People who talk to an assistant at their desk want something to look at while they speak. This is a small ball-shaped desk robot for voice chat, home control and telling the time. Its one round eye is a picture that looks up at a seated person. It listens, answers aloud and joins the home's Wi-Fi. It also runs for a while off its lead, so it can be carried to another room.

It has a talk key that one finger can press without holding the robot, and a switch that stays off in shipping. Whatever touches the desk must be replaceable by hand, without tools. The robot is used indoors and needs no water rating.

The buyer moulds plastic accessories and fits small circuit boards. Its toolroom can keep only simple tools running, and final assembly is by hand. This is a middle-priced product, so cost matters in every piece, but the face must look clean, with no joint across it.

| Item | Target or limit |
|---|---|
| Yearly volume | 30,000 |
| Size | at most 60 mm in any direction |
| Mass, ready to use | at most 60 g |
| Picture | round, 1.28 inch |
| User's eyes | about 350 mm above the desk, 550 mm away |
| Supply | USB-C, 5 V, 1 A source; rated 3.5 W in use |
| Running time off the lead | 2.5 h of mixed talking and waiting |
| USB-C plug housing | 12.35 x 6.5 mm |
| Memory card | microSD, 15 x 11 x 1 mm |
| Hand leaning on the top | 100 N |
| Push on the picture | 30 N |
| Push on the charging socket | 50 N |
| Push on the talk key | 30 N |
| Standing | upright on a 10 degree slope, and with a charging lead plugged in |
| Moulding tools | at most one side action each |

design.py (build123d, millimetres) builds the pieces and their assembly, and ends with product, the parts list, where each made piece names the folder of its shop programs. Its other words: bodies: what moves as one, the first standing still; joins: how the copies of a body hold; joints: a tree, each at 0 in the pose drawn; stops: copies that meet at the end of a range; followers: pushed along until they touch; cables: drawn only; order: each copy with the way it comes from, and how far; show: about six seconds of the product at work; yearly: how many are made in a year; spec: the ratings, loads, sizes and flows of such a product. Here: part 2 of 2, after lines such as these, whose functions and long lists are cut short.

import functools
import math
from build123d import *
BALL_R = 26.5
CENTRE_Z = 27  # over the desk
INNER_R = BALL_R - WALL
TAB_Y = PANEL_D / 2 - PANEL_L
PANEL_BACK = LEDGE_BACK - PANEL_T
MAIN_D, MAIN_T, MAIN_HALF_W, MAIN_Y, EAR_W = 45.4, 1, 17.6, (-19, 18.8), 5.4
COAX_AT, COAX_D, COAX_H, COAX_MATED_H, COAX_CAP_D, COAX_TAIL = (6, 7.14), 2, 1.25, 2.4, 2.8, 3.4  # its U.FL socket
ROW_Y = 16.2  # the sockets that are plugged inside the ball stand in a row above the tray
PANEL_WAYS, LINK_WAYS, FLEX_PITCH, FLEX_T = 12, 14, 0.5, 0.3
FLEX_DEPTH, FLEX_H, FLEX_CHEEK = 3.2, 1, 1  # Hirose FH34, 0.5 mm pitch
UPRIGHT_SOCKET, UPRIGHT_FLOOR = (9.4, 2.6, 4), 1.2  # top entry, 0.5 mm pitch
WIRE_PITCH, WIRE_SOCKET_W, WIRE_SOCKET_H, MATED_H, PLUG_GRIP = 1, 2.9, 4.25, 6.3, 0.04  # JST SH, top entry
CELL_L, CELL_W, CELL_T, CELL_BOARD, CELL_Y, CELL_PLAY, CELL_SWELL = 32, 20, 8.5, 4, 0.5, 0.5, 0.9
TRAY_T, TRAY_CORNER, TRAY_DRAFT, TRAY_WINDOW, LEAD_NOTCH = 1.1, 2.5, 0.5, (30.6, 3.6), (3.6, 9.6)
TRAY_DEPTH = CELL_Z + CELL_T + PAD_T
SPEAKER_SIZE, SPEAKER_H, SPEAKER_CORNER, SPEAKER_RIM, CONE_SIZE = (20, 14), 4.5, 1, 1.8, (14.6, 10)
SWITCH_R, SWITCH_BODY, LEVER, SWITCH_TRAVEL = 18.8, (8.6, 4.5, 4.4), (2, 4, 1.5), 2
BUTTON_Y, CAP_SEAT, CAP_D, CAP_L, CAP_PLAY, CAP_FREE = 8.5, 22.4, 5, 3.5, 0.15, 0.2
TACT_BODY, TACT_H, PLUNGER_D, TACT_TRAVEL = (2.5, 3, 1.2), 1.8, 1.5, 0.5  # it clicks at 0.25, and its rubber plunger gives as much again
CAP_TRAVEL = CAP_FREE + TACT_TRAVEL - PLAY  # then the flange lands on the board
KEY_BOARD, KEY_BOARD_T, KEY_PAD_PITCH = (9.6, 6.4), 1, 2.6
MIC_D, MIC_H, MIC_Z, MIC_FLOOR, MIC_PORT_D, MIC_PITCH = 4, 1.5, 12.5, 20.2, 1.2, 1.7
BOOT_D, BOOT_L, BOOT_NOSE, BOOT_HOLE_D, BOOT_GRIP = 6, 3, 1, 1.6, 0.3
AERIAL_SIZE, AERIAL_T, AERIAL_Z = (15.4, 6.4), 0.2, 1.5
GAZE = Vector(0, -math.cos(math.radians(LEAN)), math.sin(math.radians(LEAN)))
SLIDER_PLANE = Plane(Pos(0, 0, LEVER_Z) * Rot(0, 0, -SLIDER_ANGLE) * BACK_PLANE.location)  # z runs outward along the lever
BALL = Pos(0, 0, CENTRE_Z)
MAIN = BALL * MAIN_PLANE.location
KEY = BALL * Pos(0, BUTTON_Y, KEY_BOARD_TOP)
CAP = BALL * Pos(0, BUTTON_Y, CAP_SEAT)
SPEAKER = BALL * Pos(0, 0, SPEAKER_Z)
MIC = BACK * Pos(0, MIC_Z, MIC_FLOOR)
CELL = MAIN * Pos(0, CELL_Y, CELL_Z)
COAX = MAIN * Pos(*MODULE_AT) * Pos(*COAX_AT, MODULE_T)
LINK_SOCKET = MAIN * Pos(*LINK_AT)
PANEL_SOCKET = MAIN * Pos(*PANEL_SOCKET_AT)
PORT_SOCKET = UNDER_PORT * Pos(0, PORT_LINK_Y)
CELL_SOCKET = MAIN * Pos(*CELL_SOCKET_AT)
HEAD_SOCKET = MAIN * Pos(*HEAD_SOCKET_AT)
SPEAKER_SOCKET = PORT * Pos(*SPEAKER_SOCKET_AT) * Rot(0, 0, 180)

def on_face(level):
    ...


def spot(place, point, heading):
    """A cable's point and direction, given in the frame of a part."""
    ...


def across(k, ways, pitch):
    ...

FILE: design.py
def panel_flex(k):
    """Folded round the board's lower edge into a socket that lies open on its back."""
    x, mouth, middle = across(k, PANEL_WAYS, FLEX_PITCH), -FLEX_DEPTH / 2, FLEX_H / 2
    return [spot(on_face(PANEL_BACK), (-x, TAB_Y + 0.4, 0), (0, 0, -1)), spot(MAIN, (x, MAIN_Y[0] - 2.2, -0.8), (0, 0, 1)), spot(MAIN, (x, MAIN_Y[0] - 0.4, 1.2), (0, 1, 0)),
            spot(PANEL_SOCKET, (x, mouth, middle), (0, 1, 0)), spot(PANEL_SOCKET, (x, mouth + 1.4, middle), (0, 1, 0))]


def link_flex(k):
    """Latched to the port board on the bench. Once the base is home, its free end is led up the tray's back and pushed in from behind; the bow is its slack."""
    x, mouth, middle, back = across(k, LINK_WAYS, FLEX_PITCH), -FLEX_DEPTH / 2, FLEX_H / 2, TRAY_DEPTH + TRAY_T + 0.6
    return [spot(PORT_SOCKET, (x, mouth + 1.4, middle), (0, -1, 0)), spot(PORT_SOCKET, (x, mouth - 0.4, middle), (0, -1, 0)), spot(PORT_SOCKET, (x, mouth - 1.4, middle - 0.6), (0, -0.6, -1)),
            spot(MAIN, (x, CELL_Y - 7, back), (0, 1, 0)), spot(MAIN, (x, CELL_Y + 5, back), (0, 1, 0)), spot(MAIN, (x, ROW_Y - 3.5, back + 0.8), (0, 1, 0)),
            spot(LINK_SOCKET, (x, 0, back - 3), (0, 0, -1)), spot(LINK_SOCKET, (x, 0, UPRIGHT_SOCKET[2]), (0, 0, -1)), spot(LINK_SOCKET, (x, 0, UPRIGHT_FLOOR + 0.1), (0, 0, -1))]


def into_plug(socket, k, ways):
    x = across(k, ways, WIRE_PITCH)
    return [spot(socket, (x, 0, MATED_H + 0.5), (0, 0, -1)), spot(socket, (x, 0, MATED_H - 1), (0, 0, -1))]


def bow(socket, k, ways, reach, height):
    """A half circle that comes down into a plug; reach is the way from the plug to its rising leg."""
    plug, leg = Vector(across(k, ways, WIRE_PITCH), 0, height), Vector(reach)
    up = Vector(0, 0, leg.length)
    turns = [(math.cos(math.radians(angle)), math.sin(math.radians(angle))) for angle in range(0, 181, 45)]
    return [*(spot(socket, plug + (leg * (1 + cos) + up * sin) / 2, up * cos - leg * sin) for cos, sin in turns), into_plug(socket, k, ways)[-1]]


def cell_lead(k):
    """Out through the tray's notch, and in a bow to its plug."""
    d = across(k, 3, WIRE_PITCH)
    x = (LEAD_NOTCH[0] - TRAY_WINDOW[0]) / 2 - d
    return [spot(CELL, (x, CELL_W / 2 - 1, CELL_T / 2), (0, 1, 0)), spot(CELL, (x, CELL_W / 2 + 1.6, CELL_T / 2), (0, 1, 0)),
            spot(CELL, (x - 0.6, CELL_W / 2 + 3.8, 5.2), (-0.8, 1, 1)), *bow(CELL_SOCKET, k, 3, (-6.6 - 2 * d, -1.4), 12.6)]


def speaker_lead(k):
    """Round the port board's front edge to its socket; it is plugged on the bench."""
    d = across(k, 2, WIRE_PITCH)
    return [spot(SPEAKER, (-SPEAKER_SIZE[0] / 2 - 0.4, 2 * d - 0.4, SPEAKER_H - 1.4), (-1, 0, 0)), spot(BALL, (d - 13, d + 1, -15.2), (-1, 1, 0.2)),
            spot(BALL, (d - 14.2, 4.8, -11.6), (0.2, 0.4, 1)), *bow(SPEAKER_SOCKET, 1 - k, 2, (1.6, 4.4), MATED_H + 0.2)]


def head_loop(k):
    """Microphone's and button's wires run together; the loop lets the rear shell lie aside while they are plugged in."""
    d = across(k, 4, 0.7)
    return [spot(BALL, (9, 15.4 + d, 9.5), (0.6, 0, -1)), spot(BALL, (10.8, 15.2 + d, 4.5), (0.2, 0, -1)), spot(BALL, (14.2, 14.8 + d, 1.6), (1, 0, 0)),
            spot(BALL, (17.2, 14.2 + d, 5), (0, 0, 1)), spot(BALL, (10, 13.8 + d, 14), (-1, 0, 0.5)), spot(BALL, (1, 13.8 + d, 14.4), (-1, 0, -0.2)),
            spot(BALL, (-4.4, 13.8 + d, 12.4), (-1, 0, -0.2)), *into_plug(HEAD_SOCKET, k, 4)]


def mic_lead(k):
    z = across(k, 2, MIC_PITCH)
    return [spot(MIC, (0, z, -BOOT_NOSE - MIC_H - 0.2), (0, 0, -1)), spot(MIC, (-2.2, z, -BOOT_L - 2.2), (-1, 0, -0.2)), *head_loop(3 - k)]


def key_lead(k):
    y = across(k, 2, KEY_PAD_PITCH)
    return [spot(KEY, (0, y, -KEY_BOARD_T - 0.3), (1, 0, -0.2)), spot(KEY, (3.2, 1.2 + y / 2, -3.6), (1, 0.8, -1.4)), *head_loop(k)]


def aerial_lead():
    """Plugged on the bench, before the tray goes on. The loop lets the film be stuck into the rear shell as that lies aside."""
    height = (COAX_MATED_H + COAX_H) / 2
    return [spot(COAX, (COAX_TAIL, 0, height), (1, 0, 0)), spot(MAIN, (13.6, 12.2, 2.8), (0.6, 1, 0.4)), spot(MAIN, (14.8, 14.4, 6.5), (0, 0, 1)),
            spot(MAIN, (15.4, 12.6, 13.5), (0.1, -0.6, 1)), spot(BALL, (-16.8, 13.8, 0.5), (0, 0, -1)), spot(BALL, (-15.8, 15.8, -4.4), (0.5, 0.6, -1)), spot(BALL, (-12.2, 18.4, -5.6), (1, 0.6, 0.4)),
            spot(BALL, (-8.6, 21.2, -1.4), (0.7, 0.6, 1)), spot(BALL, (-2, INNER_R - 0.7, AERIAL_Z), (1, 0.1, 0))]


def made(folder, material, finish, **more):
    return {"folder": folder, "material": material, "finish": finish, **more}


def bought(name, material, finish, grams, **more):
    return {"bought": name, "material": material, "finish": finish, "grams": grams, **more}


def glued(*chain):
    return [[a, b, "glue"] for a, b in zip(chain, chain[1:])]


def put(*copies, way, travel):
    return {"put": list(copies), "from": list(way), "travel": travel}


WHITE, BLACK = "#eeeeee plastic", "black plastic"
LCD = "round IPS LCD 1.28 inch, 240 x 240, GC9A01, 3.3 V, with LED backlight and 12-way flex"
MODULE = "Wi-Fi and Bluetooth module ESP32-S3-WROOM-1U-N16R8, 3.3 V, with U.FL socket"
POUCH = "lithium polymer pouch cell 852030, 3.7 V, 450 mAh, with protection board and thermistor"
LOUDSPEAKER = "small loudspeaker in a sealed box, 20 x 14 x 4.5, 8 ohm, 1 W"
SLIDE_SWITCH = "side-lever slide switch SK-12D07, lever 4, one pole, 12 V 0.1 A"
TACT_SWITCH = "tactile switch 3 x 2.5, top push, rubber plunger with overtravel, surface mount, 1.6 N"
ABOVE, BELOW, BEHIND = (0, 0, 1), (0, 0, -1), (0, 1, 0)

product = {
    "name": "Desktop eye display voice robot",
    "yearly": 30000,
    "pieces": {
        "Front shell": made("front_shell", "ABS", WHITE),
        "Rear shell": made("rear_shell", "ABS", WHITE),
        "Base plate": made("base", "ABS", WHITE, set=True),
        "Foot": made("foot", "TPE", "#24262c rubber"),
        "Face ring": made("face_ring", "ABS", "#1f1f22 plastic"),
        "Lens tape": made("lens_tape", "PET", "black"),
        "Lens": made("lens", "acrylic", "#020203 plastic"),
        "Display cushion": made("cushion", "foam", "dark grey"),
        "Carrier": made("carrier", "ABS", BLACK),
        "Cell tray": made("cell_tray", "ABS", BLACK),
        "Cell pad": made("cell_pad", "foam", "grey"),
        "Cell guard": made("cell_guard", "PET", "black"),
        "Speaker mesh": made("speaker_mesh", "fabric", "black"),
        "Speaker gasket": made("speaker_gasket", "foam", "dark grey"),
        "Button cap": made("button_cap", "ABS", WHITE),
        "Microphone boot": made("mic_boot", "silicone", "grey rubber"),
        "Main board": made("main_board", "FR4", "green"),
        "Port board": made("port_board", "FR4", "green"),
        "Key board": made("key_board", "FR4", "green"),
        "LCD glass": bought(LCD, "glass", "black", 2.1),
        "LCD backlight": bought(LCD, "PC", "white plastic", 1),
        "Radio module": bought(MODULE, "FR4", "black", 1.2),
        "Radio module shield": bought(MODULE, "nickel silver", "nickel", 1.6),
        "Flex socket": bought("FPC connector Hirose FH34SRJ-12S, 12 ways, 0.5 mm pitch, latching", "LCP", "beige plastic", 0.05),
        "Link socket": bought("FPC connector Hirose FH34SRJ-14S, 14 ways, 0.5 mm pitch, latching", "LCP", "beige plastic", 0.06),
        "Upright link socket": bought("FFC connector, top entry, 14 ways, 0.5 mm pitch, push-in, 0.5 A a way", "LCP", "beige plastic", 0.15),
        "Aerial": bought("self-adhesive film antenna 2.4 GHz, 15.4 x 6.4, on a coaxial lead", "polyimide film with copper", "black", 0.05),
        "Aerial plug": bought("U.FL plug for 0.8 mm coaxial cable", "brass", "gold", 0.04),
        "Head socket": bought("JST SH header BM04B-SRSS-TB, 4 ways, 1 A", "PA6", "beige plastic", 0.1),
        "Head plug": bought("JST SH plug SHR-04V-S-B, 4 ways, keyed", "PBT", "white plastic", 0.05),
        "Cell socket": bought("JST SH header BM03B-SRSS-TB, 3 ways, 1 A", "PA6", "beige plastic", 0.08),
        "Cell plug": bought("JST SH plug SHR-03V-S-B, 3 ways, keyed", "PBT", "white plastic", 0.04),
        "Audio socket": bought("JST SH header BM02B-SRSS-TB, 2 ways, 1 A", "PA6", "beige plastic", 0.06),
        "Audio plug": bought("JST SH plug SHR-02V-S-B, 2 ways, keyed", "PBT", "white plastic", 0.03),
        "Cell": bought(POUCH, "cell in aluminium foil", "aluminium", 8.6),
        "Cell protection": bought(POUCH, "polyimide tape over a board", "yellow", 0.8),
        "Speaker box": bought(LOUDSPEAKER, "PC", BLACK, 2.4),
        "Speaker cone": bought(LOUDSPEAKER, "polyester film", "black", 0.08, flexible=True),
        "Speaker terminals": bought(LOUDSPEAKER, "epoxy board with solder pads", "green", 0.01),
        "Microphone": bought("electret microphone 4015 on leads, 2 V, -42 dB", "aluminium", "aluminium", 0.05),
        "USB-C socket": bought("USB-C receptacle GCT USB4105, 16 pins, 5 V 3 A", "stainless steel", "nickel", 0.7),
        "Card socket": bought("microSD card socket, push-push with ejector, surface mount", "stainless steel", "nickel", 0.6),
        "Power switch body": bought(SLIDE_SWITCH, "zinc steel", "zinc steel", 0.37),
        "Power switch lever": bought(SLIDE_SWITCH, "pom", BLACK, 0.04),
        "Talk switch body": bought(TACT_SWITCH, "pa6", "zinc steel", 0.03),
        "Talk switch plunger": bought(TACT_SWITCH, "pom", BLACK, 0.01),
        "Screw": {"bought": "TAPPING 1.7x6"},
    },
    "bodies": {"body": ["Front shell-1"], "slider": ["Power switch lever-1"], "button": ["Button cap-1"], "plunger": ["Talk switch plunger-1"]},
    "joins": [
        *glued("Front shell-1", "Face ring-1"),  # solvent-cemented, over the lens's flange
        *glued("Front shell-1", "Lens tape-1", "Lens-1"),
        *glued("LCD backlight-1", "Display cushion-1", "Carrier-1"),
        *glued("Cell tray-1", "Cell pad-1", "Cell-1"),
        *glued("Radio module shield-1", "Cell guard-1"),
        *glued("Cell-1", "Cell protection-1"),  # as sold, welded to the cell's tabs and taped over
        *glued("Base plate-1", "Speaker mesh-1", "Speaker gasket-1", "Speaker box-1"),
        ["Base plate-1", "Speaker box-1", "stake"],
        *glued("Aerial-1", "Rear shell-1", "Key board-1"),  # the rails bear the key board's load; a drop of glue keeps it in them
        *[["Main board-1", part, "solder"] for part in ("Radio module-1", "Flex socket-1", "Upright link socket-1", "Cell socket-1", "Head socket-1")],
        *[["Port board-1", part, "solder"] for part in ("Link socket-1", "USB-C socket-1", "Card socket-1", "Power switch body-1", "Audio socket-1")],
        ["Key board-1", "Talk switch body-1", "solder"],
        # The plugs hold by their contacts and friction ribs, drawn as a tight body
        *[[f"{lead} plug-1", f"{lead} socket-1", "press"] for lead in ("Cell", "Head", "Audio")],
        ["Aerial plug-1", "Radio module-1", "press"],
        ["Microphone-1", "Microphone boot-1", "press"],
        ["Microphone boot-1", "Rear shell-1", "press"],
        *[[f"Foot-{k}", "Base plate-1", "snap"] for k in (1, 2, 3)],
    ],
    # The robot has no powered axis: its eye moves only on the screen. A finger works the slider and the button.
    "joints": [
        {"name": "power", "type": "slide", "on": "body", "moves": "slider", "at": list((BALL * SLIDER_PLANE.offset(SWITCH_R + SWITCH_BODY[1] / 2).location).position),
         "axis": list(-SLIDER_PLANE.x_dir), "range": [0, SWITCH_TRAVEL]},
        {"name": "talk", "type": "slide", "on": "body", "moves": "button", "at": list(CAP.position), "axis": list(BELOW), "range": [0, CAP_TRAVEL]},
        {"name": "contact", "type": "slide", "on": "body", "moves": "plunger", "at": list((KEY * Pos(0, 0, TACT_BODY[2])).position), "axis": list(BELOW), "range": [0, TACT_TRAVEL]},
    ],
    "followers": [{"joint": "contact", "between": ["Talk switch plunger-1", "Button cap-1"], "toward": -1}],
    "stops": [
        {"joint": "power", "at": 0, "between": ["Power switch lever-1", "Power switch body-1"]},
        {"joint": "power", "at": SWITCH_TRAVEL, "between": ["Power switch lever-1", "Power switch body-1"]},
        {"joint": "talk", "at": 0, "between": ["Button cap-1", "Rear shell-1"]},
        {"joint": "talk", "at": CAP_TRAVEL, "between": ["Button cap-1", "Key board-1"]},
        {"joint": "contact", "at": TACT_TRAVEL, "between": ["Talk switch plunger-1", "Talk switch body-1"]},
    ],
    # Rails. VBUS: USB-C, 5 V, 1 A, over two ways of the link to the charger (0.2 A) and the changeover diode.
    # VBAT: the cell, 3.0 to 4.2 V, 450 mAh, over the cell lead (plus, thermistor, minus).
    # VSW: whichever of the two is higher, behind the transistor that the power slider gates; amplifier (0.3 A at 1 W) and the colour LED that glows through the shell.
    # +3V3: step-down converter, 0.7 A (0.2 W of loss); radio module, codec, card, panel and backlight.
    # Speaker: class-D amplifier, two ways of the link, speaker pair. Microphone (codec input) and talk button: head lead. Panel: SPI, panel flex.
    # Power slider, USB data and card: the link. Aerial: coaxial lead. There is no motor, so no stop button.
    # Each of the two flat flexes is drawn as its ways side by side
    "cables": [
        *[{"d": FLEX_T, "finish": "#c8862a plastic", "through": panel_flex(k)} for k in range(PANEL_WAYS)],
        *[{"d": FLEX_T, "finish": "white plastic", "through": link_flex(k)} for k in range(LINK_WAYS)],
        *[{"d": 0.7, "finish": f"{colour} plastic", "through": cell_lead(k)} for k, colour in enumerate(("black", "white", "red"))],
        *[{"d": 0.7, "finish": f"{colour} plastic", "through": speaker_lead(k)} for k, colour in enumerate(("red", "black"))],
        *[{"d": 0.6, "finish": f"{colour} plastic", "through": mic_lead(k)} for k, colour in enumerate(("red", "black"))],
        *[{"d": 0.6, "finish": f"{colour} plastic", "through": key_lead(k)} for k, colour in enumerate(("yellow", "black"))],
        {"d": 0.8, "finish": "grey plastic", "through": aerial_lead()},
    ],
    "order": [
        {"put": ["Front shell-1"]},
        put("Lens tape-1", way=GAZE, travel=10),
        put("Lens-1", way=GAZE, travel=10),
        put("Face ring-1", way=GAZE, travel=10),
        {"group": "main board", "steps": [
            {"put": ["Main board-1"]},
            put("Radio module-1", "Radio module shield-1", way=-GAZE, travel=8),
            put("Flex socket-1", "Upright link socket-1", "Cell socket-1", "Head socket-1", way=-GAZE, travel=8),
            put("Aerial plug-1", way=-GAZE, travel=8),
            put("Cell guard-1", way=-GAZE, travel=8),
        ]},
        {"group": "cell", "steps": [
            {"put": ["Cell tray-1"]},
            put("Cell pad-1", way=GAZE, travel=18),
            put("Cell-1", "Cell protection-1", way=GAZE, travel=18),
        ]},
        {"group": "display", "steps": [
            {"put": ["Carrier-1"]},
            put("@main board", way=-GAZE, travel=12),
            put("@cell", way=-GAZE, travel=12),
            put("Screw-1", "Screw-2", way=-GAZE, travel=20),
            put("Display cushion-1", way=GAZE, travel=8),
            put("LCD glass-1", "LCD backlight-1", way=GAZE, travel=8),
        ]},
        put("@display", way=BEHIND, travel=35),
        put("Screw-7", "Screw-8", way=BEHIND, travel=25),
        {"group": "port board", "steps": [
            {"put": ["Port board-1"]},
            put("Link socket-1", "USB-C socket-1", way=BELOW, travel=8),
            put("Card socket-1", "Audio socket-1", way=ABOVE, travel=8),
            put("Power switch body-1", "Power switch lever-1", way=ABOVE, travel=10),
        ]},
        {"group": "base", "steps": [
            {"put": ["Base plate-1"]},
            put("Speaker mesh-1", way=ABOVE, travel=18),
            put("Speaker gasket-1", way=ABOVE, travel=18),
            put("Speaker box-1", "Speaker cone-1", "Speaker terminals-1", way=ABOVE, travel=18),
            put("@port board", way=ABOVE, travel=12),
            put("Screw-3", "Screw-4", way=ABOVE, travel=14),
            put("Audio plug-1", way=ABOVE, travel=10),
        ]},
        put("@base", way=BEHIND, travel=40),
        put("Head plug-1", "Cell plug-1", way=-GAZE, travel=30),
        {"group": "microphone", "steps": [{"put": ["Microphone boot-1"]}, put("Microphone-1", way=(0, -1, 0), travel=6)]},
        {"group": "key", "steps": [{"put": ["Key board-1"]}, put("Talk switch body-1", "Talk switch plunger-1", way=ABOVE, travel=6)]},
        {"group": "back", "steps": [
            {"put": ["Rear shell-1"]},
            put("@microphone", way=(0, -1, 0), travel=25),
            {"put": ["Button cap-1"], "path": [[0, 0, -CAP_L - 1], [0, -20, 0]]},
            put("@key", way=(0, -1, 0), travel=20),
            put("Aerial-1", way=(0, -1, 0), travel=30),
        ]},
        put("@back", way=BEHIND, travel=35),
        put("Screw-5", "Screw-6", way=BEHIND, travel=32),
        put("Foot-1", "Foot-2", "Foot-3", way=BELOW, travel=10),
    ],
    "show": [
        {"move": {"power": SWITCH_TRAVEL}, "seconds": 0.8},
        {"move": {"power": 0}, "seconds": 0.8},
        {"light": True, "seconds": 1.2},
        {"move": {"talk": CAP_TRAVEL}, "seconds": 0.6},
        {"move": {"talk": 0}, "seconds": 0.6},
        {"light": True, "seconds": 2},
    ],
    "spec": {"size": [53, 50, 53.5], "grams": 48, "volts": 5, "watts": 3.5, "run_hours": 2.5, "loads": [
        {"on": "Rear shell-1", "newtons": 100, "way": list(BELOW), "at": [0, 3, CENTRE_Z + BALL_R]},  # a hand leans on it
        {"on": "Lens-1", "newtons": 30, "way": list(-GAZE)},
        {"on": "USB-C socket-1", "newtons": 50, "way": [0, -1, 0]},
        {"joint": "talk", "newtons": 30},
    ]},
}
